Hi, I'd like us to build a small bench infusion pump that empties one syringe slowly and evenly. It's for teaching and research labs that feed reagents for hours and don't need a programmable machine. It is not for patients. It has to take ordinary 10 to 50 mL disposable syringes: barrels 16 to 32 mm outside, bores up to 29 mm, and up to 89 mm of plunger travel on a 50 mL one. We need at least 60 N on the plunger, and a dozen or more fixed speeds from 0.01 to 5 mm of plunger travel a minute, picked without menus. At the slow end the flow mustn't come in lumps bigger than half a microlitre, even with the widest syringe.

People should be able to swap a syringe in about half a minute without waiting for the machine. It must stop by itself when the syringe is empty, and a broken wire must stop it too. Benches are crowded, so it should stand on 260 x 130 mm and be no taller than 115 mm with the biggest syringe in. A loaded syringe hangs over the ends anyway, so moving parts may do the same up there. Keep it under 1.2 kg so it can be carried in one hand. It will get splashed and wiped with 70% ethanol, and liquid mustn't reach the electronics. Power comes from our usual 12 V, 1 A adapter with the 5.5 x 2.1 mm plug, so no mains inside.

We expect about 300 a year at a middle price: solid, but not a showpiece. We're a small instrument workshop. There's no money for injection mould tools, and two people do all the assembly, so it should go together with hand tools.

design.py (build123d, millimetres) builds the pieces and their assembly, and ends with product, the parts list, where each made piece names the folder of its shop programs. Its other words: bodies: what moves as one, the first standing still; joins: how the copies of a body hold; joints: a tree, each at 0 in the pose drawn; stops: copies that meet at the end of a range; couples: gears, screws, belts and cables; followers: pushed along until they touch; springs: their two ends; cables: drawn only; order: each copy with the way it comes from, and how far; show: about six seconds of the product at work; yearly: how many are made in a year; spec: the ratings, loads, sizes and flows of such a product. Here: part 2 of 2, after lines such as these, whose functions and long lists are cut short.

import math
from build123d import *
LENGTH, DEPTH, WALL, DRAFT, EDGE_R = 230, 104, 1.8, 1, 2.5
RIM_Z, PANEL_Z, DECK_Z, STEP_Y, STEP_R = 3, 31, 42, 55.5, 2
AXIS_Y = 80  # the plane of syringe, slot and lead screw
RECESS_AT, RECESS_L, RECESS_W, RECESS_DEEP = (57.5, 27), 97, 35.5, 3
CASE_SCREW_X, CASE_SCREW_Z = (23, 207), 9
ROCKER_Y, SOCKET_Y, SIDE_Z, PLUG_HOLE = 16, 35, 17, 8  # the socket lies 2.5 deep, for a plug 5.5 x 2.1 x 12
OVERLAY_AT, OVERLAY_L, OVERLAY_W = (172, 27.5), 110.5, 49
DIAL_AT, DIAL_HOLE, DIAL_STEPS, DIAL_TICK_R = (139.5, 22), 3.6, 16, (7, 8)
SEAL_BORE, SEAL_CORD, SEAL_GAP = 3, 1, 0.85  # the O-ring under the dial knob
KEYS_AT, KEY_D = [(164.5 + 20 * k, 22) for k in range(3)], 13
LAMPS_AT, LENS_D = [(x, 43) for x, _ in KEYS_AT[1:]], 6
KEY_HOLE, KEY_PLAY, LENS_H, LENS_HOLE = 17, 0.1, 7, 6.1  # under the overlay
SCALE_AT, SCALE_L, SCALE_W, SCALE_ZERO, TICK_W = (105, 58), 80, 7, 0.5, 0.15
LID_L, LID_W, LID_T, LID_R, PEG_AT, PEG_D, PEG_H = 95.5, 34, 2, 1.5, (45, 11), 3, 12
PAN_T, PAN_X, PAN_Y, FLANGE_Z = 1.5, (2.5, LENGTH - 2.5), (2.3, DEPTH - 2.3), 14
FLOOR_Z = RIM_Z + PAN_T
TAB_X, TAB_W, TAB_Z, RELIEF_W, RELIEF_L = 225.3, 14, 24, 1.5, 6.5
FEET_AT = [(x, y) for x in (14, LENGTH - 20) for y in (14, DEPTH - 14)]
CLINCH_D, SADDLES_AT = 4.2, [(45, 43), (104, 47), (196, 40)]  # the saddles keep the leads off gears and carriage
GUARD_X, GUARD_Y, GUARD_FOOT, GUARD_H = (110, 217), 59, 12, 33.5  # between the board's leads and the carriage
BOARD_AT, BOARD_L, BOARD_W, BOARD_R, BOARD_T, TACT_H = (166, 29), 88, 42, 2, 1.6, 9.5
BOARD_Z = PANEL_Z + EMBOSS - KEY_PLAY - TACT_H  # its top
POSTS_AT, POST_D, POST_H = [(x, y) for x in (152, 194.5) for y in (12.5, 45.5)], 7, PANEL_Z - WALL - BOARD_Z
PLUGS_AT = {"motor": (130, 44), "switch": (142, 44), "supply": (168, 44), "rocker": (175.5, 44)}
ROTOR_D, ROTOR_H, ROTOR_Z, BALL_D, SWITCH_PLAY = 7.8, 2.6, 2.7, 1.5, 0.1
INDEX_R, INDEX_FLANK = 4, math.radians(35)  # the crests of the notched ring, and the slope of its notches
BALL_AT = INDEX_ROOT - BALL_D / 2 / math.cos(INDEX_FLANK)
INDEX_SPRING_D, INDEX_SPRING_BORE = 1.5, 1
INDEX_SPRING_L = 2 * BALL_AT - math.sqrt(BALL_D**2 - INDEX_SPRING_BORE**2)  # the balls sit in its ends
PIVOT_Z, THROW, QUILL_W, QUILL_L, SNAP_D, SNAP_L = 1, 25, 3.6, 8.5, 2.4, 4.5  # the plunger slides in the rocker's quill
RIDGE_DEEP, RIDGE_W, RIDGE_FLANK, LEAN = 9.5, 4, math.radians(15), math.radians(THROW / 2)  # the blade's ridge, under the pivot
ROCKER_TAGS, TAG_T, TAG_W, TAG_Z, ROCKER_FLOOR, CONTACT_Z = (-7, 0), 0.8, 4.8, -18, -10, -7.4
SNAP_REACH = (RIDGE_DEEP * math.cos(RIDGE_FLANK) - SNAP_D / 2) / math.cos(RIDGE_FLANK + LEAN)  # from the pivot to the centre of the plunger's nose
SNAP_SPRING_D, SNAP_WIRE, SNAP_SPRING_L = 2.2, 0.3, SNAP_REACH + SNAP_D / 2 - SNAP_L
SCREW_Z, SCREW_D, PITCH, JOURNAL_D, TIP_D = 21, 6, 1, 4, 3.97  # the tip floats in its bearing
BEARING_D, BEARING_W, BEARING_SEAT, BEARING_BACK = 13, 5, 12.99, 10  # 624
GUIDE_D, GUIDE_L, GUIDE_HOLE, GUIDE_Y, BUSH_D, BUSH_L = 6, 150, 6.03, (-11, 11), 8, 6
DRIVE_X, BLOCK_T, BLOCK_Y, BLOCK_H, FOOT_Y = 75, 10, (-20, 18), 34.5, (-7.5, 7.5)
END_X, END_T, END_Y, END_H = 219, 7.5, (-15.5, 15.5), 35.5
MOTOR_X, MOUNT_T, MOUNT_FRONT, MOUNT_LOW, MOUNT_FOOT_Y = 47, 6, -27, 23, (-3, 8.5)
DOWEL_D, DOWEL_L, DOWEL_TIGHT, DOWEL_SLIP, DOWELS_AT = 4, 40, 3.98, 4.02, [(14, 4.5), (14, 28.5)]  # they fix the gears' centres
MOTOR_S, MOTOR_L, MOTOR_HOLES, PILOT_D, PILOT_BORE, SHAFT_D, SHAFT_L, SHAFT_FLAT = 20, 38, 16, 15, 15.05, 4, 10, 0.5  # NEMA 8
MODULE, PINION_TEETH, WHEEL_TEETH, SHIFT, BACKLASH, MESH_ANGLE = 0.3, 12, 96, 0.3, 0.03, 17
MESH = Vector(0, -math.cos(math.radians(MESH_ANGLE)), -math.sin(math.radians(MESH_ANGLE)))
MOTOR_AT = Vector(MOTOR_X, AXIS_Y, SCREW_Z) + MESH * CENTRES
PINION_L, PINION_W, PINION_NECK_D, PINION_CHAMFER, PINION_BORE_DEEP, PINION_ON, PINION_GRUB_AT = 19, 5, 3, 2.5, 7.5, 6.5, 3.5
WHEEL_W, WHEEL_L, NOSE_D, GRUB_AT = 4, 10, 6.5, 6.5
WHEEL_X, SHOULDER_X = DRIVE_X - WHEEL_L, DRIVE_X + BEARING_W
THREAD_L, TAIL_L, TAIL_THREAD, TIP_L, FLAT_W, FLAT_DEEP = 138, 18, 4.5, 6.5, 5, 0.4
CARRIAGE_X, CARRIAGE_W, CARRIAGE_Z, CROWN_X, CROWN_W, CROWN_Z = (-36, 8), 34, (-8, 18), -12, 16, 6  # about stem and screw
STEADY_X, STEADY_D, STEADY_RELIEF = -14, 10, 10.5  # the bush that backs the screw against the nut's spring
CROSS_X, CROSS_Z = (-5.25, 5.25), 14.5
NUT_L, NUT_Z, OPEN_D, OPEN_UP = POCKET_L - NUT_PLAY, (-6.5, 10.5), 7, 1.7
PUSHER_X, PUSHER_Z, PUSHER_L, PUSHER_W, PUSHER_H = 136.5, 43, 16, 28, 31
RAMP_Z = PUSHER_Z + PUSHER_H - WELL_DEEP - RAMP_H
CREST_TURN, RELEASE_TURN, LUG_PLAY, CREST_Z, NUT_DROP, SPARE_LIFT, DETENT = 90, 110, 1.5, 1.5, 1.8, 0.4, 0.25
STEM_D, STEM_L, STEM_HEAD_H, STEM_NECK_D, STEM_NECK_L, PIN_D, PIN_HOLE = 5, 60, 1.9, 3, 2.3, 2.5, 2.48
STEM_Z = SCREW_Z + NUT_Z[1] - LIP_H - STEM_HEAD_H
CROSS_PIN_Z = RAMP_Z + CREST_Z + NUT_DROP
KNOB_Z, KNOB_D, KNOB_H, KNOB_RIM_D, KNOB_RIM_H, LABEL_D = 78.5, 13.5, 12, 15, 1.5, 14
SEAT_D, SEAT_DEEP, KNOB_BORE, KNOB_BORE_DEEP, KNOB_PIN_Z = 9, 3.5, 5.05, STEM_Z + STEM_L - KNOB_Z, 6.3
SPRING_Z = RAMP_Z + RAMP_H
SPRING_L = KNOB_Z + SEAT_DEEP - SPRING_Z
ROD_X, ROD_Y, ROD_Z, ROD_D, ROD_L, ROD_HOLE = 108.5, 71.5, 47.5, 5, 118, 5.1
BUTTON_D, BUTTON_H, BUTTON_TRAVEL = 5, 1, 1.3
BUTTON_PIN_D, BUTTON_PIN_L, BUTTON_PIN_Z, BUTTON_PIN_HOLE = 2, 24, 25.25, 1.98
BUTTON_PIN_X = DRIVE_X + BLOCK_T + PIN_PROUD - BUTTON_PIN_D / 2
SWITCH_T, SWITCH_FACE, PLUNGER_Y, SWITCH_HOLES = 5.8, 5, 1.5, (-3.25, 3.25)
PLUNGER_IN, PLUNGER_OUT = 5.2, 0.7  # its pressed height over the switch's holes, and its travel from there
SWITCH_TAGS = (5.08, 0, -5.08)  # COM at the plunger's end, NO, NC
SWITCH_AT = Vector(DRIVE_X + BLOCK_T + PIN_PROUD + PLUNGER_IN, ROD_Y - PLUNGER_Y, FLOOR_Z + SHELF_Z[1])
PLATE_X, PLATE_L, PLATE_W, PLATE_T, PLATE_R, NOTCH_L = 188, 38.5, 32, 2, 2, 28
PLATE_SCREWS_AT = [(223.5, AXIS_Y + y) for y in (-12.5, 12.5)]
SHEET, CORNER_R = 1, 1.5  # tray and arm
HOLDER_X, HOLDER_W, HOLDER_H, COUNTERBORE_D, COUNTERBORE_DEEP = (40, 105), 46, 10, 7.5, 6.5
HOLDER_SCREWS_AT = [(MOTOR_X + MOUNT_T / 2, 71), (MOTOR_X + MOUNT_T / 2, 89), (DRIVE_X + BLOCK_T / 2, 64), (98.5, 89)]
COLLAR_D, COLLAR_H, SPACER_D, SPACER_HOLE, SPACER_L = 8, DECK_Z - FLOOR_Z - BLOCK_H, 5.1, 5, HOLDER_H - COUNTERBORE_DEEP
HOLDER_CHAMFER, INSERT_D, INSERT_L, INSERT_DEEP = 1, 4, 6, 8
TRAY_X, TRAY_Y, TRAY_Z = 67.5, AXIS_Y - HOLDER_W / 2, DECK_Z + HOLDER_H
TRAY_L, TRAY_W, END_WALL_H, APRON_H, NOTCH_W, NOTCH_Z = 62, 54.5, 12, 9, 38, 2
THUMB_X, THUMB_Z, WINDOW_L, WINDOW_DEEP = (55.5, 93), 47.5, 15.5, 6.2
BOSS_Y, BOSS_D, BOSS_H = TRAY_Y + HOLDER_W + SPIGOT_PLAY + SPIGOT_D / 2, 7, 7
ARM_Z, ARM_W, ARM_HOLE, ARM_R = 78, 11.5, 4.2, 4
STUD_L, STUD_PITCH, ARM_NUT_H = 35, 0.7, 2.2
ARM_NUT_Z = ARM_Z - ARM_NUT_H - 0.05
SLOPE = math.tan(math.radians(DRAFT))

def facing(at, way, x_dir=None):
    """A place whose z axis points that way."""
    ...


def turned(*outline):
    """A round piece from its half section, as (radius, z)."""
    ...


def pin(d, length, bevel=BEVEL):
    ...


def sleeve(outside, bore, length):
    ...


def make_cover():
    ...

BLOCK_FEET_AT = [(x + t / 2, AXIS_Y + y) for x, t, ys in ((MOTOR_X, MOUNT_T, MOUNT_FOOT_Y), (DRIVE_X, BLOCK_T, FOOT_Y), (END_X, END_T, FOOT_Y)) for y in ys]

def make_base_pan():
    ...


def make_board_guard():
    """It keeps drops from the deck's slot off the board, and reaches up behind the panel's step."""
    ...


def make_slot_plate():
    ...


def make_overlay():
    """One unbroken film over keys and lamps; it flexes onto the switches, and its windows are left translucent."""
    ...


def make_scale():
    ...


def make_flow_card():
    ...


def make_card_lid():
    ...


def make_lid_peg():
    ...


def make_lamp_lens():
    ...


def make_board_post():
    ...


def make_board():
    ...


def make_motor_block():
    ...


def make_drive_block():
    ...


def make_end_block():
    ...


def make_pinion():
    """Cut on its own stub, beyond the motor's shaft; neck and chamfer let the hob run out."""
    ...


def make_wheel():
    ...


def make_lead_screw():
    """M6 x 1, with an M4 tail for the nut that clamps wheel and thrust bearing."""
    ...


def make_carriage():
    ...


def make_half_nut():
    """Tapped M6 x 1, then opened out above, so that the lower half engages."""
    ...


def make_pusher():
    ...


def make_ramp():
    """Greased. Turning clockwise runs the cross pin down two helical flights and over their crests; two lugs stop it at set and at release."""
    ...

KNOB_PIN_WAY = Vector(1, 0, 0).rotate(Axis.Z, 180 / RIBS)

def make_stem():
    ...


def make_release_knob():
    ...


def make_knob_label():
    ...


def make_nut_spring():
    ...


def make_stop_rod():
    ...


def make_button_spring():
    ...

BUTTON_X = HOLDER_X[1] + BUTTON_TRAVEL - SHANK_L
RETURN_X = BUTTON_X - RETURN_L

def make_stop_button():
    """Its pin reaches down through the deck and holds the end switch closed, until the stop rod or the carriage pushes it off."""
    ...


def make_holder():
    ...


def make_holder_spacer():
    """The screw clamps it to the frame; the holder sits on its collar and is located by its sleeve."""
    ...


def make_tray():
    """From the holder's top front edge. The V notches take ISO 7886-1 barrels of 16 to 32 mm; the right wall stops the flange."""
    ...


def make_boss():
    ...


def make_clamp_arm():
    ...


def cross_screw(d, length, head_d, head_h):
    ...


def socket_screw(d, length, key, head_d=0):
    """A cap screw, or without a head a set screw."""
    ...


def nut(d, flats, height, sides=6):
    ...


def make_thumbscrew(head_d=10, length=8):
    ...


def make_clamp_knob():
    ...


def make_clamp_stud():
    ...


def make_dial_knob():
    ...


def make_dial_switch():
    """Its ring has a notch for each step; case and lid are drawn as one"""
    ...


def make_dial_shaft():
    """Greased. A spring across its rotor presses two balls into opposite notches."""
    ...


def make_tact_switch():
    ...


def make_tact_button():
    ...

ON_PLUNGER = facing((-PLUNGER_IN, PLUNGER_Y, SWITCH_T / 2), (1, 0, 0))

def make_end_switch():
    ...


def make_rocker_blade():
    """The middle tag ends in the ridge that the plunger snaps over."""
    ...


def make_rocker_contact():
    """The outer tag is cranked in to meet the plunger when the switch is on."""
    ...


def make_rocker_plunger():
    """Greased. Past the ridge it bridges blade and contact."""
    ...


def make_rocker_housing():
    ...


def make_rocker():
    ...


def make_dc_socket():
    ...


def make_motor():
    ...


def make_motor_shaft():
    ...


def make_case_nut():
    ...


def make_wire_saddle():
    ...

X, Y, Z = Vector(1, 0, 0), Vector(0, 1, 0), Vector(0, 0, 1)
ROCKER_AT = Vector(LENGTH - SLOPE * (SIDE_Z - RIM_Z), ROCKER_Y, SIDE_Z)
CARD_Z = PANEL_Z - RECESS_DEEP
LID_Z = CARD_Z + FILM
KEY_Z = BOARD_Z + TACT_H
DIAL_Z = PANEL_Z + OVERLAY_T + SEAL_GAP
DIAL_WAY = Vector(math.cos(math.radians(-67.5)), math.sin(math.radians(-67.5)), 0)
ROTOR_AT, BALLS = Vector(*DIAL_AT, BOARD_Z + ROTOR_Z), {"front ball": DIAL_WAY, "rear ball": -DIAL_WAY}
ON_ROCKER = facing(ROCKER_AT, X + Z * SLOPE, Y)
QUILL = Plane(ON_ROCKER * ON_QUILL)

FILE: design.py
def on_screw(x):
    return facing((x, AXIS_Y, SCREW_Z), X, MESH)


def on_stem(z):
    return Location((PUSHER_X, AXIS_Y, z))


def on_stud(z):
    return Location((TRAY_X, BOSS_Y, z))


if __name__ == "__main__":
    on_motor = facing(MOTOR_AT, X, Y)
    on_shaft = facing(MOTOR_AT, X, MESH) * Rot(0, 0, 180 / PINION_TEETH)
    on_pinion = on_shaft * Pos(0, 0, SHAFT_L - PINION_ON)
    on_dial = facing((*DIAL_AT, 0), Z, DIAL_WAY)
    bearings = [on_screw(DRIVE_X), on_screw(END_X)]
    frame_screw, pusher_ends = cross_screw(3, 8, 5.6, 2.4), (CARRIAGE_X[0], CARRIAGE_X[1] - BUSH_L)
    assembly = Compound(children=[
        Location() * make_cover(),  # Cover-1
        Location() * make_base_pan(),  # Base pan-1
        *[facing((x, y, CASE_SCREW_Z), way) * cross_screw(3, 6, 6.9, 1.9) for y, way in ((0.05, -Y), (DEPTH - 0.05, Y)) for x in CASE_SCREW_X],  # Case screw
        *[facing((x, y, CASE_SCREW_Z), way) * make_case_nut() for y, way in ((PAN_Y[0] + PAN_T, Y), (PAN_Y[1] - PAN_T, -Y)) for x in CASE_SCREW_X],  # Case nut
        *[Location((*at, FLOOR_Z)) * make_wire_saddle() for at in SADDLES_AT],  # Wire saddle
        Location((GUARD_X[0], GUARD_Y, FLOOR_Z)) * make_board_guard(),  # Board guard-1
        *[Location((*at, RIM_Z)) * turned((0, 0), (0, -3), (4.2, -3), (5, 0)) for at in FEET_AT],  # Foot
        Location((MOTOR_X, AXIS_Y, FLOOR_Z)) * make_motor_block(),  # Motor block-1
        Location((DRIVE_X, AXIS_Y, FLOOR_Z)) * make_drive_block(),  # Drive block-1
        Location((END_X, AXIS_Y, FLOOR_Z)) * make_end_block(),  # End block-1
        *[facing((*at, RIM_Z), -Z) * frame_screw for at in BLOCK_FEET_AT],  # Frame screw
        *[facing((DRIVE_X, AXIS_Y + y, SCREW_Z), X) * pin(GUIDE_D, GUIDE_L) for y in GUIDE_Y],  # Guide rod
        *[facing((DRIVE_X + BLOCK_T - 1, AXIS_Y + y, FLOOR_Z + z), -X) * pin(DOWEL_D, DOWEL_L, 0.4) for y, z in DOWELS_AT],  # Dowel
        on_motor * make_motor(),  # Motor-1
        on_shaft * make_motor_shaft(),  # Motor shaft-1
        *[on_motor * at * Pos(0, 0, MOUNT_T) * socket_screw(2, 8, 1.5, 3.8) for at in GridLocations(MOTOR_HOLES, MOTOR_HOLES, 2, 2)],  # Motor screw
        on_pinion * make_pinion(),  # Pinion-1
        on_pinion * facing((SHAFT_D / 2 - SHAFT_FLAT + 4, 0, PINION_GRUB_AT), X) * socket_screw(3, 4, 1.5),  # Pinion set screw-1
        on_screw(WHEEL_X) * make_wheel(),  # Wheel-1
        on_screw(WHEEL_X + GRUB_AT) * facing(X * (JOURNAL_D / 2 - FLAT_DEEP + 4), X) * socket_screw(3, 4, 1.5),  # Wheel set screw-1
        on_screw(WHEEL_X - 2) * nut(4, 7, 2),  # Wheel nut-1
        on_screw(SHOULDER_X) * make_lead_screw(),  # Lead screw-1
        *[at * sleeve(6.9, JOURNAL_D, BEARING_W) for at in bearings],  # Bearing inner ring
        *[at * sleeve(BEARING_D, 7, BEARING_W) for at in bearings],  # Bearing outer ring
        on_stem(SCREW_Z) * make_carriage(),  # Carriage-1
        *[facing((PUSHER_X + x, AXIS_Y + y, SCREW_Z), X) * sleeve(BUSH_D, GUIDE_D + 0.03, BUSH_L) for x in pusher_ends for y in GUIDE_Y],  # Bush
        on_screw(PUSHER_X + STEADY_X) * sleeve(STEADY_D, SCREW_D + 0.03, BUSH_L),  # Steady bush-1
        on_stem(SCREW_Z) * make_half_nut(),  # Half nut-1
        on_stem(PUSHER_Z) * make_pusher(),  # Pusher-1
        *[facing((PUSHER_X + x, AXIS_Y - CROWN_W / 2, SCREW_Z + CROSS_Z), Y) * pin(PIN_D, CROWN_W, 0.25) for x in CROSS_X],  # Tongue pin
        on_stem(RAMP_Z) * make_ramp(),  # Ramp-1
        on_stem(STEM_Z) * make_stem(),  # Stem-1
        on_stem(CROSS_PIN_Z) * facing(-5 * X, X) * pin(PIN_D, 10, 0.25),  # Cross pin-1
        on_stem(SPRING_Z) * make_nut_spring(),  # Nut spring-1
        on_stem(KNOB_Z) * make_release_knob(),  # Release knob-1
        on_stem(KNOB_Z + KNOB_PIN_Z) * facing(-6 * KNOB_PIN_WAY, KNOB_PIN_WAY) * pin(PIN_D, 12, 0.25),  # Knob pin-1
        on_stem(KNOB_Z + KNOB_H) * make_knob_label(),  # Knob label-1
        facing((ROD_X, ROD_Y, ROD_Z), X) * make_stop_rod(),  # Stop rod-1
        facing((PUSHER_X, ROD_Y - ROD_D / 2 - 6, ROD_Z), -Y) * make_thumbscrew(8, 6),  # Rod thumbscrew-1
        Location((PLATE_X, AXIS_Y, DECK_Z - PLATE_T)) * make_slot_plate(),  # Slot plate-1
        *[Location((*at, DECK_Z)) * cross_screw(2, 6, 4, 1.6) for at in PLATE_SCREWS_AT],  # Plate screw
        Location((HOLDER_X[0], AXIS_Y, DECK_Z)) * make_holder(),  # Holder block-1
        *[Location((*at, DECK_Z)) * make_holder_spacer() for at in HOLDER_SCREWS_AT],  # Holder spacer
        *[Location((*at, DECK_Z + SPACER_L)) * sleeve(7, 3.2, 0.5) for at in HOLDER_SCREWS_AT],  # Holder washer
        *[Location((*at, DECK_Z + SPACER_L + 0.5)) * socket_screw(3, 12, 2.5, 5.5) for at in HOLDER_SCREWS_AT],  # Holder screw
        *[facing((x, TRAY_Y, THUMB_Z), -Y) * turned((1.5, 0), (1.5, -INSERT_L), (INSERT_D / 2, -INSERT_L), (INSERT_D / 2, 0)) for x in THUMB_X],  # Holder insert
        facing((BUTTON_X, ROD_Y, ROD_Z), X, Z) * make_stop_button(),  # Stop button-1
        facing((RETURN_X, ROD_Y, ROD_Z), X) * make_button_spring(),  # Button spring-1
        Location((BUTTON_PIN_X, ROD_Y, BUTTON_PIN_Z)) * pin(BUTTON_PIN_D, BUTTON_PIN_L, 0.2),  # Button pin-1
        Location(SWITCH_AT) * make_end_switch(),  # End switch-1
        Location(SWITCH_AT) * ON_PLUNGER * pin(1.6, 2.1),  # End switch plunger-1
        *[Location(SWITCH_AT) * Pos(0, y, SWITCH_T) * cross_screw(2, 10, 4, 1.6) for y in SWITCH_HOLES],  # Switch screw
        Location((TRAY_X, TRAY_Y, TRAY_Z)) * make_tray(),  # Tray-1
        *[facing((x, TRAY_Y - SHEET, THUMB_Z), -Y) * make_thumbscrew() for x in THUMB_X],  # Thumbscrew
        on_stud(TRAY_Z + SHEET) * make_boss(),  # Clamp boss-1
        on_stud(ARM_Z) * make_clamp_arm(),  # Clamp arm-1
        on_stud(ARM_Z + SHEET) * make_clamp_knob(),  # Clamp knob-1
        on_stud(ARM_Z + SHEET) * make_clamp_stud(),  # Clamp stud-1
        on_stud(ARM_NUT_Z) * nut(4, 7, ARM_NUT_H, 4),  # Arm nut-1
        Location((*SCALE_AT, DECK_Z)) * make_scale(),  # Scale-1
        Location((*OVERLAY_AT, PANEL_Z)) * make_overlay(),  # Overlay-1
        Location((*RECESS_AT, CARD_Z)) * make_flow_card(),  # Flow card-1
        Location((*RECESS_AT, LID_Z)) * make_card_lid(),  # Card lid-1
        Location((*RECESS_AT, LID_Z)) * Pos(PEG_AT) * make_lid_peg(),  # Lid peg-1
        *[Location((*at, PANEL_Z - LENS_H)) * make_lamp_lens() for at in LAMPS_AT],  # Lamp lens
        Location((*BOARD_AT, BOARD_Z - BOARD_T)) * make_board(),  # Control board-1
        *[Location((*at, BOARD_Z)) * make_board_post() for at in POSTS_AT],  # Board post
        *[facing((*at, BOARD_Z - BOARD_T), -Z) * frame_screw for at in POSTS_AT],  # Board screw
        *[Location((*at, BOARD_Z), (0, 0, 90)) * make_tact_switch() for at in KEYS_AT],  # Key switch
        *[Location((*at, BOARD_Z)) * make_tact_button() for at in KEYS_AT],  # Key switch button
        Location((*DIAL_AT, BOARD_Z)) * make_dial_switch(),  # Dial switch-1
        on_dial * Pos(0, 0, BOARD_Z) * make_dial_shaft(),  # Dial shaft-1
        facing(ROTOR_AT - DIAL_WAY * INDEX_SPRING_L / 2, DIAL_WAY) * sleeve(INDEX_SPRING_D, INDEX_SPRING_BORE, INDEX_SPRING_L),  # Dial spring-1
        *[Location(ROTOR_AT + way * BALL_AT) * Sphere(BALL_D / 2) for way in BALLS.values()],  # Dial ball
        on_dial * Pos(0, 0, DIAL_Z - SEAL_GAP / 2) * Torus((SEAL_BORE + SEAL_CORD) / 2, SEAL_CORD / 2),  # Dial seal-1
        on_dial * Pos(0, 0, DIAL_Z) * make_dial_knob(),  # Dial knob-1
        on_dial * facing((4.2, 0, DIAL_Z + 2.5), X) * socket_screw(2.5, 3, 1.3),  # Dial set screw-1
        ON_ROCKER * make_rocker_housing(),  # Power switch-1
        ON_ROCKER * make_rocker(),  # Power rocker-1
        ON_ROCKER * make_rocker_blade(),  # Rocker blade-1
        ON_ROCKER * make_rocker_contact(),  # Rocker contact-1
        QUILL.location * sleeve(SNAP_SPRING_D, SNAP_SPRING_D - 2 * SNAP_WIRE, SNAP_SPRING_L),  # Rocker spring-1
        QUILL.location * make_rocker_plunger(),  # Rocker plunger-1
        facing((TAB_X, SOCKET_Y, SIDE_Z), X) * make_dc_socket(),  # DC socket-1
        facing((TAB_X - PAN_T, SOCKET_Y, SIDE_Z), -X, Y) * nut(8, 13, 4),  # Socket nut-1
    ])


def made(folder, material, finish, **more):
    return {"folder": folder, "material": material, "finish": finish, **more}


def bought(name, finish=None, material=None, grams=None, **more):
    return {"bought": name, **{k: v for k, v in (("finish", finish), ("material", material), ("grams", grams)) if v}, **more}


def thread(male, d, pitch, start, end):
    return {"male": male, "d": d, "pitch": pitch, "from": start, "to": end}


def copies(name, count):
    return [f"{name}-{k + 1}" for k in range(count)]


def put(what, way=None, travel=None, **more):
    step = {"put": [what] if isinstance(what, str) else what, **more}
    return {**step, "from": way, "travel": travel} if way else step


def joint(name, kind, on, at, axis, span=None, **more):
    return {"name": name, "type": kind, "on": on, "moves": name, "at": at, "axis": axis, **({"range": span} if span else {}), **more}


def wire(finish, *through):
    return {"d": 0.9, "finish": f"{finish} plastic", "through": [["frame", at, way] for at, way in through]}


def act(name, moves, start, end, grip, at, by, curve):
    return {"act": name, "joint": moves, "from": start, "to": end, "grip": grip, "at": at, "hold": "Cover-1", "by": by, "curve": curve, "source": "worked"}


def plug(name, pin_x):
    """Up behind the board, and into a pin of its plug."""
    x, y = PLUGS_AT[name][0] + pin_x, BOARD_AT[1] + BOARD_W / 2
    return ((x, y + 6, BOARD_Z - 3), Z), ((x, y, BOARD_Z + 2.5), -Y)


def slack(name, pin_x, way=X):
    """A loop on the pan, long enough to plug the lead in while the cover is held above the pusher."""
    x = PLUGS_AT[name][0] + pin_x
    return (Vector(x, 14 - pin_x / 2, FLOOR_Z + 3) - 10 * way, way), ((x, 45, FLOOR_Z + 5), Y), *plug(name, pin_x)


def saddle(which, lead, way=X):
    x, y = SADDLES_AT[which]
    return (x, y + 1.5 * (lead % 4 - 1.5), FLOOR_Z + 3.5 + 2 * (lead // 4)), way


MOTOR = "hybrid stepper motor, 20 mm frame x 38, D shaft 4 x 10, 1.8 degrees, 0.6 A, 10 ohm, 0.04 N m"
END_SWITCH = "snap-action limit microswitch 12.8 x 6.5 x 5.8 with solder tags, 1 A"
KEY_SWITCH = "tactile switch 6 x 6 x 9.5, surface mount, 1 N"
DIAL_SWITCH = "coded rotary switch, 16 detents, 10 x 10, 1/8 in shaft, 20 N mm; its spring 1.42 N/mm, free length 8"
POWER_SWITCH = "slim rocker switch 21 x 9, cut-out 19.2 x 6.8, 1-pole with solder tags, 6 A, 4 N; its spring 1.06 N/mm, free length 9"
CLAMP_KNOB = "knurled plastic knob 16 with nickel-plated stud M4 x 35"
ALUMINIUM, STAINLESS, FREE_STAINLESS = "aluminium 6061-T6", "stainless steel 304", "stainless steel 303"
KEYS = ("control", "start", "stop")
ROD_STOP = HOLDER_X[1] + BUTTON_H - ROD_X  # the feed at which the rod, as set, has pushed the button home
FEED_RANGE = [DRIVE_X + BLOCK_T - PUSHER_X - CARRIAGE_X[0], END_X - PUSHER_X - CARRIAGE_X[1]]  # 14.5 to 104.5 between tray and pusher
ROD_BACK = {"rod screw": 180, "rod": ROD_STOP - FEED_RANGE[0]}  # set for the whole stroke
TRAY_SHIFT = WINDOW_L - 3
CLAMP_RANGE = [(TRAY_Z + SHEET + BOSS_H - z) * 360 / STUD_PITCH for z in (ARM_NUT_Z, ARM_Z + SHEET - STUD_L - 0.5)]
RATIO = WHEEL_TEETH / PINION_TEETH
MOTOR_TURN = 360 * RATIO / PITCH  # motor degrees to a millimetre of feed
CARRIAGE = ["Carriage-1", *copies("Bush", 4), "Steady bush-1", "Pusher-1", *copies("Tongue pin", 2), "Ramp-1", "Nut spring-1"]
STEM = ["Stem-1", "Cross pin-1", "Release knob-1", "Knob pin-1", "Knob label-1"]
LEADS_AT = MOTOR_AT + Vector(4 - MOTOR_L, -MOTOR_S / 2, 0)
THRUST, BARREL_Z = 70, 68
ON_KNOB, ON_PUSHER = Vector(PUSHER_X, AXIS_Y - KNOB_D / 2, KNOB_Z + KNOB_H / 2), Vector(PUSHER_X, AXIS_Y - PUSHER_W / 2, 63)
ON_CLAMP = Vector(TRAY_X, BOSS_Y - 8, ARM_Z + 10)
RAMP_RUBS, GUIDES_RUB = [["Cross pin-1", "Ramp-1"], "Nut spring-1", "grease"], [["Bush-1", "Guide rod-1"], ["Bush-2", "Guide rod-2"], "grease"]
BALLS_RUB = [[ball, "Dial switch-1"] for ball in copies("Dial ball", 2)]
TABS_X, TAGS_X = ROCKER_AT.X + TAG_Z, TAB_X - 13

product = {
    "name": "Single-syringe infusion pump",
    "yearly": 300,
    "pieces": {
        "Cover": made("cover", "PVC", "#b9bab2 plastic"),
        "Base pan": made("base_pan", "galvanised steel DX51D", "zinc steel"),
        "Board guard": made("board_guard", STAINLESS, "stainless steel"),
        "Motor block": made("motor_block", ALUMINIUM, "aluminium"),
        "Drive block": made("drive_block", ALUMINIUM, "aluminium"),
        "End block": made("end_block", ALUMINIUM, "aluminium"),
        "Pinion": made("pinion", FREE_STAINLESS, "stainless steel"),
        "Wheel": made("wheel", "brass C360", "brass"),
        "Lead screw": made("lead_screw", STAINLESS, "stainless steel", threads=[thread(True, SCREW_D, PITCH, [0, 0, 0], [0, 0, THREAD_L])]),
        "Carriage": made("carriage", ALUMINIUM, "aluminium"),
        "Half nut": made("half_nut", "brass C360", "brass", threads=[thread(False, SCREW_D, PITCH, [-NUT_L / 2, 0, 0], [NUT_L / 2, 0, 0])]),
        "Pusher": made("pusher", ALUMINIUM, "#111111 anodised aluminium"),
        "Ramp": made("ramp", "brass C360", "brass"),
        "Stem": made("stem", FREE_STAINLESS, "stainless steel"),
        "Nut spring": made("nut_spring", STAINLESS, "stainless steel"),
        "Release knob": made("release_knob", "ABS", "black plastic"),
        "Knob label": made("knob_label", "PET", "#e4e4e8 plastic"),
        "Stop rod": made("stop_rod", FREE_STAINLESS, "stainless steel"),
        "Stop button": made("stop_button", FREE_STAINLESS, "stainless steel"),
        "Button spring": made("button_spring", STAINLESS, "stainless steel"),
        "Slot plate": made("slot_plate", STAINLESS, "stainless steel"),
        "Holder block": made("holder", "acetal (POM)", "white plastic"),
        "Holder spacer": made("holder_spacer", FREE_STAINLESS, "stainless steel"),
        "Tray": made("tray", STAINLESS, "polished stainless steel"),
        "Clamp boss": made("clamp_boss", STAINLESS, "stainless steel"),
        "Clamp arm": made("clamp_arm", "stainless spring steel 301", "polished stainless steel"),
        "Scale": made("scale", "PET", "#e4e4e4 plastic"),
        "Overlay": made("overlay", "PET", "#aaaab0 plastic", flexible=True),
        "Flow card": made("flow_card", "PET", "#dcbc2c plastic"),
        "Card lid": made("card_lid", "PC", "clear"),
        "Lid peg": made("lid_peg", "PC", "clear"),
        "Lamp lens": made("lamp_lens", "PC", "#909094 plastic"),
        "Board post": made("board_post", "PVC", "grey plastic"),
        "Control board": made("control_board", "FR4", "green plastic"),
        "Motor": bought(MOTOR, "black paint", "laminated steel", 75, threads=[thread(False, 2, 0.4, at.position, at.position - 2.5 * Z) for at in GridLocations(MOTOR_HOLES, MOTOR_HOLES, 2, 2)]),
        "Motor shaft": bought(MOTOR, "ground steel", FREE_STAINLESS, 1.3),
        "Guide rod": bought("hardened and ground stainless shaft 6 x 150", "ground steel", "stainless steel 420", 33),
        "Bush": bought("wrapped composite bush 6 x 8 x 6", "tin-plated steel", "mild steel strip with sintered bronze and PTFE lining", 1),
        "Steady bush": bought("sintered bronze bush 6 x 10 x 6", "bronze", "sintered bronze SINT-A50, oil-soaked", 2),
        "Bearing inner ring": bought("BEARING 624"),
        "Bearing outer ring": bought("BEARING 624"),
        "End switch": bought(END_SWITCH, "black plastic", "pbt", 0.5),
        "End switch plunger": bought(END_SWITCH, "red plastic", "pbt", 0.01),
        "Key switch": bought(KEY_SWITCH, "black plastic", "pa6", 0.25),
        "Key switch button": bought(KEY_SWITCH, "grey plastic", "pa6", 0.05),
        "Dial switch": bought(DIAL_SWITCH, "black plastic", "pbt", 0.6),
        "Dial shaft": bought(DIAL_SWITCH, "nickel", "brass", 1.7),
        "Dial spring": bought(DIAL_SWITCH, "steel", "spring steel", 0.02),
        "Dial ball": bought(DIAL_SWITCH, "ground steel", "bearing steel 100Cr6", 0.014),
        "Power switch": bought(POWER_SWITCH, "black plastic", "pa66", 1.1),
        "Power rocker": bought(POWER_SWITCH, "black plastic", "pa66", 0.6),
        "Rocker blade": bought(POWER_SWITCH, "silver", "brass", 0.4),
        "Rocker contact": bought(POWER_SWITCH, "silver", "brass", 0.5),
        "Rocker spring": bought(POWER_SWITCH, "steel", "spring steel", 0.04),
        "Rocker plunger": bought(POWER_SWITCH, "silver", "brass", 0.16),
        "DC socket": bought("JACK 5.5x2.1"),
        "Dial knob": bought("ribbed control knob 9.5 x 8 for a 1/8 in shaft and set screw", "black plastic", "ABS", 0.8, threads=[thread(False, 2.5, 0.45, [1.6, 0, 2.5], [4.6, 0, 2.5])]),
        "Clamp knob": bought(CLAMP_KNOB, "black plastic", "PA6", 2),
        "Clamp stud": bought(CLAMP_KNOB, "nickel", "steel", 4, threads=[thread(True, 4, STUD_PITCH, [0, 0, 0], [0, 0, -STUD_L])]),
        "Thumbscrew": bought("knurled thumb screw M3 x 8, white plastic head 10 x 5", "white plastic", STAINLESS, 1, threads=[thread(True, 3, 0.5, [0, 0, 0], [0, 0, -8])]),
        "Arm nut": bought("square nut DIN 562 M4", "stainless steel", STAINLESS, 0.6, threads=[thread(False, 4, STUD_PITCH, [0, 0, 0], [0, 0, ARM_NUT_H])]),
        "Case screw": bought("truss head screw M3 x 6, cross recess", "nickel", "steel", 0.7, threads=[thread(True, 3, 0.5, [0, 0, 0], [0, 0, -6])]),
        "Frame screw": bought("ISO7045 M3x8"),
        "Board screw": bought("ISO7045 M3x8"),
        "Plate screw": bought("ISO7045 M2x6", "nickel"),
        "Switch screw": bought("ISO7045 M2x10"),
        "Case nut": bought("CLINCH M3"),
        "Wire saddle": bought("self-adhesive wire saddle 12 x 12 x 9", "white plastic", "pa66", 0.4),
        "Motor screw": bought("ISO4762 M2x8"),
        "Holder screw": bought("ISO4762 M3x12", "stainless steel"),
        "Holder washer": bought("ISO7089 M3", "stainless steel"),
        "Holder insert": bought("INSERT M3x6"),
        "Pinion set screw": bought("ISO4026 M3x4"),
        "Wheel set screw": bought("ISO4026 M3x4"),
        "Rod thumbscrew": bought("knurled thumb screw M3 x 6, white plastic head 8 x 5", "white plastic", STAINLESS, 0.6, threads=[thread(True, 3, 0.5, [0, 0, 0], [0, 0, -6])]),
        "Dial set screw": bought("ISO4026 M2.5x3", "blackened steel"),
        "Wheel nut": bought("ISO4035 M4"),
        "Socket nut": bought("ISO4035 M8x1"),
        "Cross pin": bought("ISO2338 2.5x10"),
        "Knob pin": bought("ISO2338 2.5x12"),
        "Tongue pin": bought("ISO2338 2.5x16"),
        "Button pin": bought("ISO2338 2x24"),
        "Dowel": bought("ISO2338 4x40"),
        "Dial seal": bought("ORING 3x1"),
        "Foot": bought("FOOT 10x3"),
    },
    "bodies": {
        "frame": [],
        "motor": ["Motor shaft-1", "Pinion-1", "Pinion set screw-1"],
        "screw": ["Lead screw-1", "Wheel-1", "Wheel set screw-1", "Wheel nut-1", *copies("Bearing inner ring", 2)],
        "feed": CARRIAGE,
        "rod": ["Stop rod-1"],
        "rod screw": ["Rod thumbscrew-1"],
        "nut": ["Half nut-1"],
        "release": STEM,
        "button": ["Stop button-1", "Button pin-1"],
        "plunger": ["End switch plunger-1"],
        "tray": ["Tray-1", "Clamp boss-1"],
        "left thumbscrew": ["Thumbscrew-1"],
        "right thumbscrew": ["Thumbscrew-2"],
        "clamp": ["Clamp knob-1", "Clamp stud-1", "Arm nut-1"],
        "arm": ["Clamp arm-1"],
        "lid": ["Card lid-1", "Lid peg-1"],
        "power": ["Power rocker-1", "Rocker spring-1"],
        "snap": ["Rocker plunger-1"],
        "dial": ["Dial shaft-1", "Dial spring-1", "Dial knob-1", "Dial set screw-1"],
        **{name: [f"Dial ball-{k + 1}"] for k, name in enumerate(BALLS)},
        **{name: [f"Key switch button-{k + 1}"] for k, name in enumerate(KEYS)},
    },
    "joins": [
        *[[copy, "Base pan-1", "glue"] for copy in copies("Foot", 4) + copies("Wire saddle", 3)],  # self-adhesive
        ["Board guard-1", "Base pan-1", "glue"],  # epoxy
        *[[copy, "Base pan-1", "press"] for copy in copies("Case nut", 4)],  # self-clinching
        *[[rod, "Drive block-1", "glue"] for rod in copies("Guide rod", 2)],  # retaining compound, which leaves the bearing's seat round
        *[[dowel, "Drive block-1", "press"] for dowel in copies("Dowel", 2)],
        *[[dowel, "Pusher-1", "press"] for dowel in copies("Tongue pin", 2)],
        *[[copy, "Holder block-1", "press"] for copy in copies("Holder spacer", 4) + copies("Holder insert", 2)],
        *[[bush, "Carriage-1", "press"] for bush in (*copies("Bush", 4), "Steady bush-1")],  # sold oversize, drawn as fitted
        ["Bearing outer ring-1", "Drive block-1", "press"],  # a light fit with retaining compound; the shoulder takes the thrust
        ["Bearing outer ring-2", "End block-1", "press"],  # likewise; the screw floats in this bearing
        ["Ramp-1", "Pusher-1", "press"],
        ["Cross pin-1", "Stem-1", "press"],
        ["Knob pin-1", "Stem-1", "press"],
        ["Knob label-1", "Release knob-1", "glue"],
        ["Button pin-1", "Stop button-1", "press"],
        ["Clamp boss-1", "Tray-1", "solder"],  # silver brazed
        ["Arm nut-1", "Clamp stud-1", "glue"],  # thread locker
        ["Wheel nut-1", "Lead screw-1", "glue"],  # thread locker
        *[[f"{gear} set screw-1", f"{gear}-1", "glue"] for gear in ("Wheel", "Pinion")],  # thread locker
        *[[screw, "Motor-1", "glue"] for screw in copies("Motor screw", 4)],  # thread locker
        ["Lid peg-1", "Card lid-1", "glue"],
        ["Flow card-1", "Cover-1", "rests"],
        ["Power switch-1", "Cover-1", "snap"],
        *[[copy, "Cover-1", "glue"] for copy in ("Overlay-1", "Scale-1", *copies("Lamp lens", 2))],
        *[[post, "Cover-1", "glue"] for post in copies("Board post", 4)],  # solvent cement
        *[[switch, "Control board-1", "solder"] for switch in ("Dial switch-1", *copies("Key switch", 3))],
    ],
    "joints": [
        joint("motor", "hinge", "frame", MOTOR_AT, X, [end * MOTOR_TURN for end in FEED_RANGE], after=ROD_BACK),  # it turns without end; these are the turns of one stroke
        joint("screw", "hinge", "frame", (SHOULDER_X, AXIS_Y, SCREW_Z), X),
        joint("feed", "slide", "frame", (PUSHER_X, AXIS_Y, SCREW_Z), X, FEED_RANGE, after=ROD_BACK),
        joint("nut", "slide", "feed", (PUSHER_X, AXIS_Y, SCREW_Z), Z, [-NUT_DROP, 0]),
        joint("release", "hinge", "nut", (PUSHER_X, AXIS_Y, KNOB_Z), -Z, [0, RELEASE_TURN], holds_by=["Cross pin-1", "Ramp-1"]),
        joint("rod screw", "screw", "feed", (PUSHER_X, ROD_Y, ROD_Z), -Y, [0, 7 * 360], pitch=0.5, comes_out=True),
        joint("rod", "slide", "feed", (PUSHER_X, ROD_Y, ROD_Z), X, [ROD_STOP, PUSHER_X + PUSHER_L / 2 - ROD_X], after={"rod screw": 180}, holds_by=["Rod thumbscrew-1", "Stop rod-1"], comes_out=True),
        joint("button", "slide", "frame", (HOLDER_X[1], ROD_Y, ROD_Z), -X, [0, BUTTON_TRAVEL]),
        joint("plunger", "slide", "frame", SWITCH_AT + ON_PLUNGER.position, -X, [0, PLUNGER_OUT]),
        *[joint(f"{side} thumbscrew", "screw", "frame", (x, TRAY_Y, THUMB_Z), -Y, [0, 16 * 360], pitch=0.5, comes_out=True) for side, x in zip(("left", "right"), THUMB_X)],
        joint("tray", "slide", "frame", (TRAY_X, TRAY_Y, TRAY_Z), X, [0, TRAY_SHIFT], after={"left thumbscrew": 180, "right thumbscrew": 180}, holds_by=["Thumbscrew-2", "Tray-1"]),
        joint("clamp", "screw", "tray", (TRAY_X, BOSS_Y, TRAY_Z), Z, CLAMP_RANGE, pitch=STUD_PITCH, comes_out=True),
        joint("arm", "hinge", "clamp", (TRAY_X, BOSS_Y, ARM_Z), Z, holds_by="hand"),  # the barrel or a finger keeps it from turning with the stud, which then runs its whole range
        joint("lid", "slide", "frame", (*RECESS_AT, LID_Z), Z, [0, 35], loose=True),
        joint("power", "hinge", "frame", QUILL.origin, Z - X * SLOPE, [0, THROW], holds_by=["Rocker plunger-1", "Rocker blade-1"]),
        joint("snap", "slide", "power", QUILL.origin, QUILL.z_dir, [RIDGE_DEEP - SNAP_D / 2 - SNAP_REACH, 0]),
        joint("dial", "hinge", "frame", (*DIAL_AT, DIAL_Z), -Z, holds_by=["Dial ball-1", "Dial switch-1"]),
        *[joint(name, "slide", "dial", ROTOR_AT + way * BALL_AT, way, [INDEX_R - BALL_D / 2 - BALL_AT, 0]) for name, way in BALLS.items()],
        *[joint(name, "slide", "frame", (*at, KEY_Z), -Z, [0, 0.25]) for name, at in zip(KEYS, KEYS_AT)],
    ],

    "stops": [
        {"joint": "rod", "at": ROD_STOP, "between": ["Stop rod-1", "Stop button-1"]},
        {"joint": "feed", "at": FEED_RANGE[0], "between": ["Carriage-1", "Drive block-1"]},
        {"joint": "feed", "at": FEED_RANGE[1], "between": ["Carriage-1", "End block-1"]},
        {"joint": "nut", "at": 0, "between": ["Half nut-1", "Lead screw-1"]},
        *[{"joint": "release", "at": at, "between": ["Cross pin-1", "Ramp-1"]} for at in (0, RELEASE_TURN)],
        {"joint": "button", "at": 0, "between": ["Button pin-1", "Drive block-1"]},
        {"joint": "button", "at": BUTTON_TRAVEL, "between": ["Stop button-1", "Holder block-1"]},
        {"joint": "clamp", "at": CLAMP_RANGE[0], "between": ["Arm nut-1", "Clamp boss-1"]},
        *[{"joint": "tray", "at": at, "between": ["Tray-1", "Thumbscrew-2"]} for at in (0, TRAY_SHIFT)],
        {"joint": "power", "at": 0, "between": ["Power rocker-1", "Power switch-1"]},
        {"joint": "power", "at": THROW, "between": ["Rocker plunger-1", "Rocker contact-1"]},
    ],
    "couples": [
        {"follows": "screw", "drive": "motor", "ratio": -1 / RATIO, "between": ["Wheel-1", "Pinion-1"]},
        {"follows": "feed", "drive": "screw", "ratio": -PITCH / 360, "between": ["Half nut-1", "Lead screw-1"]},  # only while the nut is set
    ],
    "followers": [
        {"joint": "nut", "between": ["Cross pin-1", "Ramp-1"], "toward": 1},
        {"joint": "button", "between": ["Stop button-1", "Stop rod-1"], "toward": -1},
        {"joint": "plunger", "between": ["End switch plunger-1", "Button pin-1"], "toward": 1},
        {"joint": "snap", "between": ["Rocker plunger-1", "Rocker blade-1"], "toward": 1},
        *[{"joint": name, "between": pair, "toward": 1} for name, pair in zip(BALLS, BALLS_RUB)],
    ],
    "springs": [
        {"copy": "Nut spring-1", "from": ["feed", (PUSHER_X, AXIS_Y, SPRING_Z)], "to": ["release", (PUSHER_X, AXIS_Y, SPRING_Z + SPRING_L)]},
        {"copy": "Button spring-1", "from": ["frame", (RETURN_X, ROD_Y, ROD_Z)], "to": ["button", (BUTTON_X, ROD_Y, ROD_Z)]},
        {"copy": "Rocker spring-1", "from": ["power", QUILL.origin], "to": ["snap", QUILL.origin + QUILL.z_dir * SNAP_SPRING_L]},
        {"copy": "Dial spring-1", **{end: [name, ROTOR_AT + way * INDEX_SPRING_L / 2] for end, (name, way) in zip(("from", "to"), BALLS.items())}},
    ],
    "cables": [  # soldered to the tags and sleeved; their plugs on the board are left out
        *[wire(colour, (LEADS_AT + Z * (k - 1.5), -Y), saddle(0, k), saddle(1, k), *slack("motor", 2 * k - 3)) for k, colour in enumerate(("black", "green", "red", "blue"))],
        *[wire("yellow", (SWITCH_AT + (5, SWITCH_TAGS[k], SWITCH_T / 2), X), ((102 - 2 * k, 62, 34), -Y), ((98 - 2 * k, 58.5, 29), -Z), saddle(1, 7 - k), *slack("switch", 2 - 4 * k)) for k in range(2)],  # on COM and NO
        *[wire(colour, ((TAGS_X, SOCKET_Y + 2.5 * k, SIDE_Z), -X), saddle(2, 1 + k, -X), *slack("supply", 2 * k - 1, -X)) for k, colour in enumerate(("red", "black"))],
        *[wire("red", ((TABS_X, ROCKER_Y + ROCKER_TAGS[k], SIDE_Z), -X), ((180 + 2 * k, 46, SIDE_Z - 2), Y), *plug("rocker", 2 * k - 1)) for k in range(2)],
    ],
    "order": [
        {"group": "stem", "steps": [put("Stem-1"), put("Cross pin-1", X, 10)]},
        {"group": "carriage", "steps": [put("Carriage-1"), put(["Bush-1", "Bush-2"], -X, 10), put(["Bush-3", "Bush-4"], X, 10), put("Steady bush-1", -X, 30)]},
        {"group": "slider", "steps": [
            put("Pusher-1"), put("@stem", Z, 50), put("Ramp-1", Z, 35), put("Nut spring-1", Z, 25), put("Release knob-1", Z, 15), put("Knob pin-1", KNOB_PIN_WAY, 20),
            put("Knob label-1", Z, 5), put("Half nut-1", X, 15), put("@carriage", -Z, 30), put(copies("Tongue pin", 2), -Y, 20)]},
        {"group": "end", "steps": [put("End block-1"), put(["Bearing inner ring-2", "Bearing outer ring-2"], -X, 10)]},
        {"group": "drive", "steps": [
            put("Drive block-1"), put(["Bearing inner ring-1", "Bearing outer ring-1"], -X, 10), put(copies("Dowel", 2), -X, 12), put(copies("Guide rod", 2), X, 30),
            put(["End switch-1", "End switch plunger-1"], Z, 10), put(copies("Switch screw", 2), Z, 15), put("@slider", X, 130),
            put("Lead screw-1", X, 170), put("Wheel-1", -X, 15), put("Wheel nut-1", -X, 5), put("Wheel set screw-1", MESH, 15), put("@end", X, 12)]},
        {"group": "motor", "steps": [put(["Motor-1", "Motor shaft-1"]), put("Pinion-1", X, 10), put("Pinion set screw-1", MESH.rotate(Axis.X, 180 / PINION_TEETH), 15), put("Motor block-1", X, 25), put(copies("Motor screw", 4), X, 25)]},
        {"group": "board", "steps": [
            put("Control board-1"), *[put([f"Key switch-{k}", f"Key switch button-{k}"], Z, 5) for k in (1, 2, 3)],
            put(["Dial switch-1", "Dial shaft-1", "Dial spring-1", *copies("Dial ball", 2)], Z, 12)]},
        {"group": "cover", "steps": [
            put("Cover-1"), put(copies("Board post", 4), -Z, 30), put(copies("Lamp lens", 2), Z, 20), put("Overlay-1", Z, 15), put("Scale-1", Z, 5),
            put("@board", -Z, 40), put(copies("Board screw", 4), -Z, 30), put(["Power switch-1", "Power rocker-1", "Rocker blade-1", "Rocker contact-1", "Rocker spring-1", "Rocker plunger-1"], X, 25),
            put("Dial seal-1", Z, 15), put("Dial knob-1", Z, 15), put("Dial set screw-1", DIAL_WAY, 35)]},
        {"group": "holder", "steps": [
            put("Holder block-1"), put(copies("Holder insert", 2), -Y, 10), put(copies("Holder spacer", 4), -Z, 5),
            put("Button spring-1", X, 35), put("Stop button-1", X, 25), put("Button pin-1", -Z, 12)]},
        {"group": "clamp", "steps": [put(["Clamp knob-1", "Clamp stud-1"]), put("Clamp arm-1", -Z, 40), put("Arm nut-1", -Z, 40)]},
        {"group": "tray", "steps": [put("Tray-1"), put("Clamp boss-1", Z, 15), put("@clamp", Z, 25)]},
        {"group": "lid", "steps": [put("Card lid-1"), put("Lid peg-1", Z, 5)]},
        put("Base pan-1"), put(["Case nut-1", "Case nut-2"], Y, 5), put(["Case nut-3", "Case nut-4"], -Y, 5),
        put(copies("Foot", 4), -Z, 5), put(copies("Wire saddle", 3), Z, 15), put("Board guard-1", Z, 15),
        put("DC socket-1", X, 20), put("Socket nut-1", path=[-12 * X, 30 * Z]),
        put("@drive", Z, 30), put(copies("Frame screw", 6)[2:], -Z, 15),
        put("@motor", path=[-15 * X, 90 * Z]), put(copies("Frame screw", 2), -Z, 15),
        put("@cover", Z, 95, aside={copy: X * FEED_RANGE[1] for copy in (*CARRIAGE, *STEM, "Half nut-1")}),  # the leads are plugged in, and the released carriage is slid under the hatch
        put(["Case screw-1", "Case screw-2"], -Y, 10), put(["Case screw-3", "Case screw-4"], Y, 10),
        put("Slot plate-1", Z, 55), put(copies("Plate screw", 2), Z, 60),
        put("@holder", Z, 70), put(copies("Holder washer", 4), Z, 60), put(copies("Holder screw", 4), Z, 60),  # the button is held in as the holder goes on
        put("Stop rod-1", X, 130), put("Rod thumbscrew-1", -Y, 70),
        put("@tray", Z, 55), put(copies("Thumbscrew", 2), -Y, 70),
        put("Flow card-1", Z, 70), put("@lid", Z, 70),
    ],
    "show": [
        {"move": {"release": RELEASE_TURN}, "seconds": 0.6},
        {"move": {"motor": 60 * MOTOR_TURN}, "seconds": 1},
        {"move": {"release": 0, "power": THROW, "dial": 90}, "seconds": 0.7},
        {"move": {"start": 0.25}, "light": True, "seconds": 0.2},
        {"move": {"start": 0}, "seconds": 0.2},
        {"move": {"motor": ROD_STOP * MOTOR_TURN}, "seconds": 3.5, "steady": True},
    ],
    "spec": {
        "size": [235, 116, 95],  # the case is 105 deep; tray and clamp overhang its back
        "grams": 1010,
        "volts": 12,
        "watts": 5,
        "mates": [],  # syringe barrels have no standard outside size
        "wetted": [],  # only the user's syringe touches the sample
        "meets": ["water", "ethanol"],
        "range_c": [5, 40],
        "work": [{"drive": "motor", "by": "motor", "out": "feed", "travel": 90, "newtons": THRUST, "rated": 20}],  # the motor holds 40 N mm, and gives 20 with sine currents of 0.5 A
        "loads": [
            {"on": "Pusher-1", "newtons": THRUST, "way": X, "at": (PUSHER_X - PUSHER_L / 2, AXIS_Y, BARREL_Z)},
            {"on": "Tray-1", "newtons": THRUST, "way": -X, "at": (TRAY_X + TRAY_L / 2, AXIS_Y + 10, TRAY_Z + 6)},
            {"on": "Clamp arm-1", "newtons": 15, "way": Z, "at": (TRAY_X, AXIS_Y, ARM_Z - 1)},
        ],
        "acts": [
            act("switch on", "power", 0, THROW, "Power rocker-1", ROCKER_AT + (4.6, 5, 0), [["Rocker plunger-1", "Rocker blade-1"], "Rocker spring-1", "grease"], [[0, 4], [10.5, 2.8], [12.5, 0.8], [14.5, -0.8], [24, -1.6], [THROW, 3]]),
            act("release the nut", "release", 0, RELEASE_TURN, "Release knob-1", ON_KNOB, RAMP_RUBS, [[0, 35], [14, 35], [18, 110], [86, 130], [94, 20], [110, 20]]),
            act("retract the pusher", "feed", 0, 60, "Pusher-1", ON_PUSHER, GUIDES_RUB, [[0, 1.5], [2, 1], [60, 1]]),
            act("swing the arm aside", "arm", 0, 90, "Clamp arm-1", (TRAY_X, AXIS_Y, ARM_Z), [["Clamp arm-1", "Arm nut-1"]], [[0, 0.02], [90, 0.02]]),
            {"act": "lay the syringe in", "mate": "syringe 20 mL", "hold": "Cover-1", "by": ["its weight"], "curve": [[0, 0.3], [30, 0.3]], "source": "worked"},
            act("clamp the barrel", "clamp", 0, -800, "Clamp knob-1", ON_CLAMP, [["Clamp stud-1", "Clamp boss-1"], "the barrel under the arm"], [[0, 5], [-160, 5], [-800, 90]]),
            act("advance to the plunger", "feed", 60, 40, "Pusher-1", ON_PUSHER, GUIDES_RUB, [[60, 1.5], [58, 1], [40, 1]]),
            act("set the nut", "release", RELEASE_TURN, 0, "Release knob-1", ON_KNOB, RAMP_RUBS, [[110, 90], [94, 90], [86, -15], [18, -10], [14, 35], [0, 35]]),
            act("knob detent", "dial", 0, 360 / DIAL_STEPS, "Dial knob-1", (DIAL_AT[0] - 4.5, DIAL_AT[1], DIAL_Z + 5), [*BALLS_RUB, "Dial spring-1", ["Dial knob-1", "Dial seal-1"], "grease"], [[0, 25], [5, 24], [11.25, 9], [17.5, -4], [22, -4], [22.5, 5]]),
            act("set the stop rod", "rod", 0, 10, "Stop rod-1", (PUSHER_X + 40, ROD_Y, ROD_Z), [["Stop rod-1", "Pusher-1"]], [[0, 0.05], [10, 0.05]]),
            act("key press", "start", 0, 0.25, "Key switch button-2", (*KEYS_AT[1], KEY_Z), ["dome of the bought switch", "the film over it"], [[0, 0.5], [0.15, 2.6], [0.22, 2.4], [0.25, 3.6]]),  # pressed through the overlay
            act("open the clamp", "clamp", -800, 0, "Clamp knob-1", ON_CLAMP, [["Clamp stud-1", "Clamp boss-1"], "the barrel under the arm"], [[-800, 80], [-160, 5], [0, 5]]),
        ],
    },
}
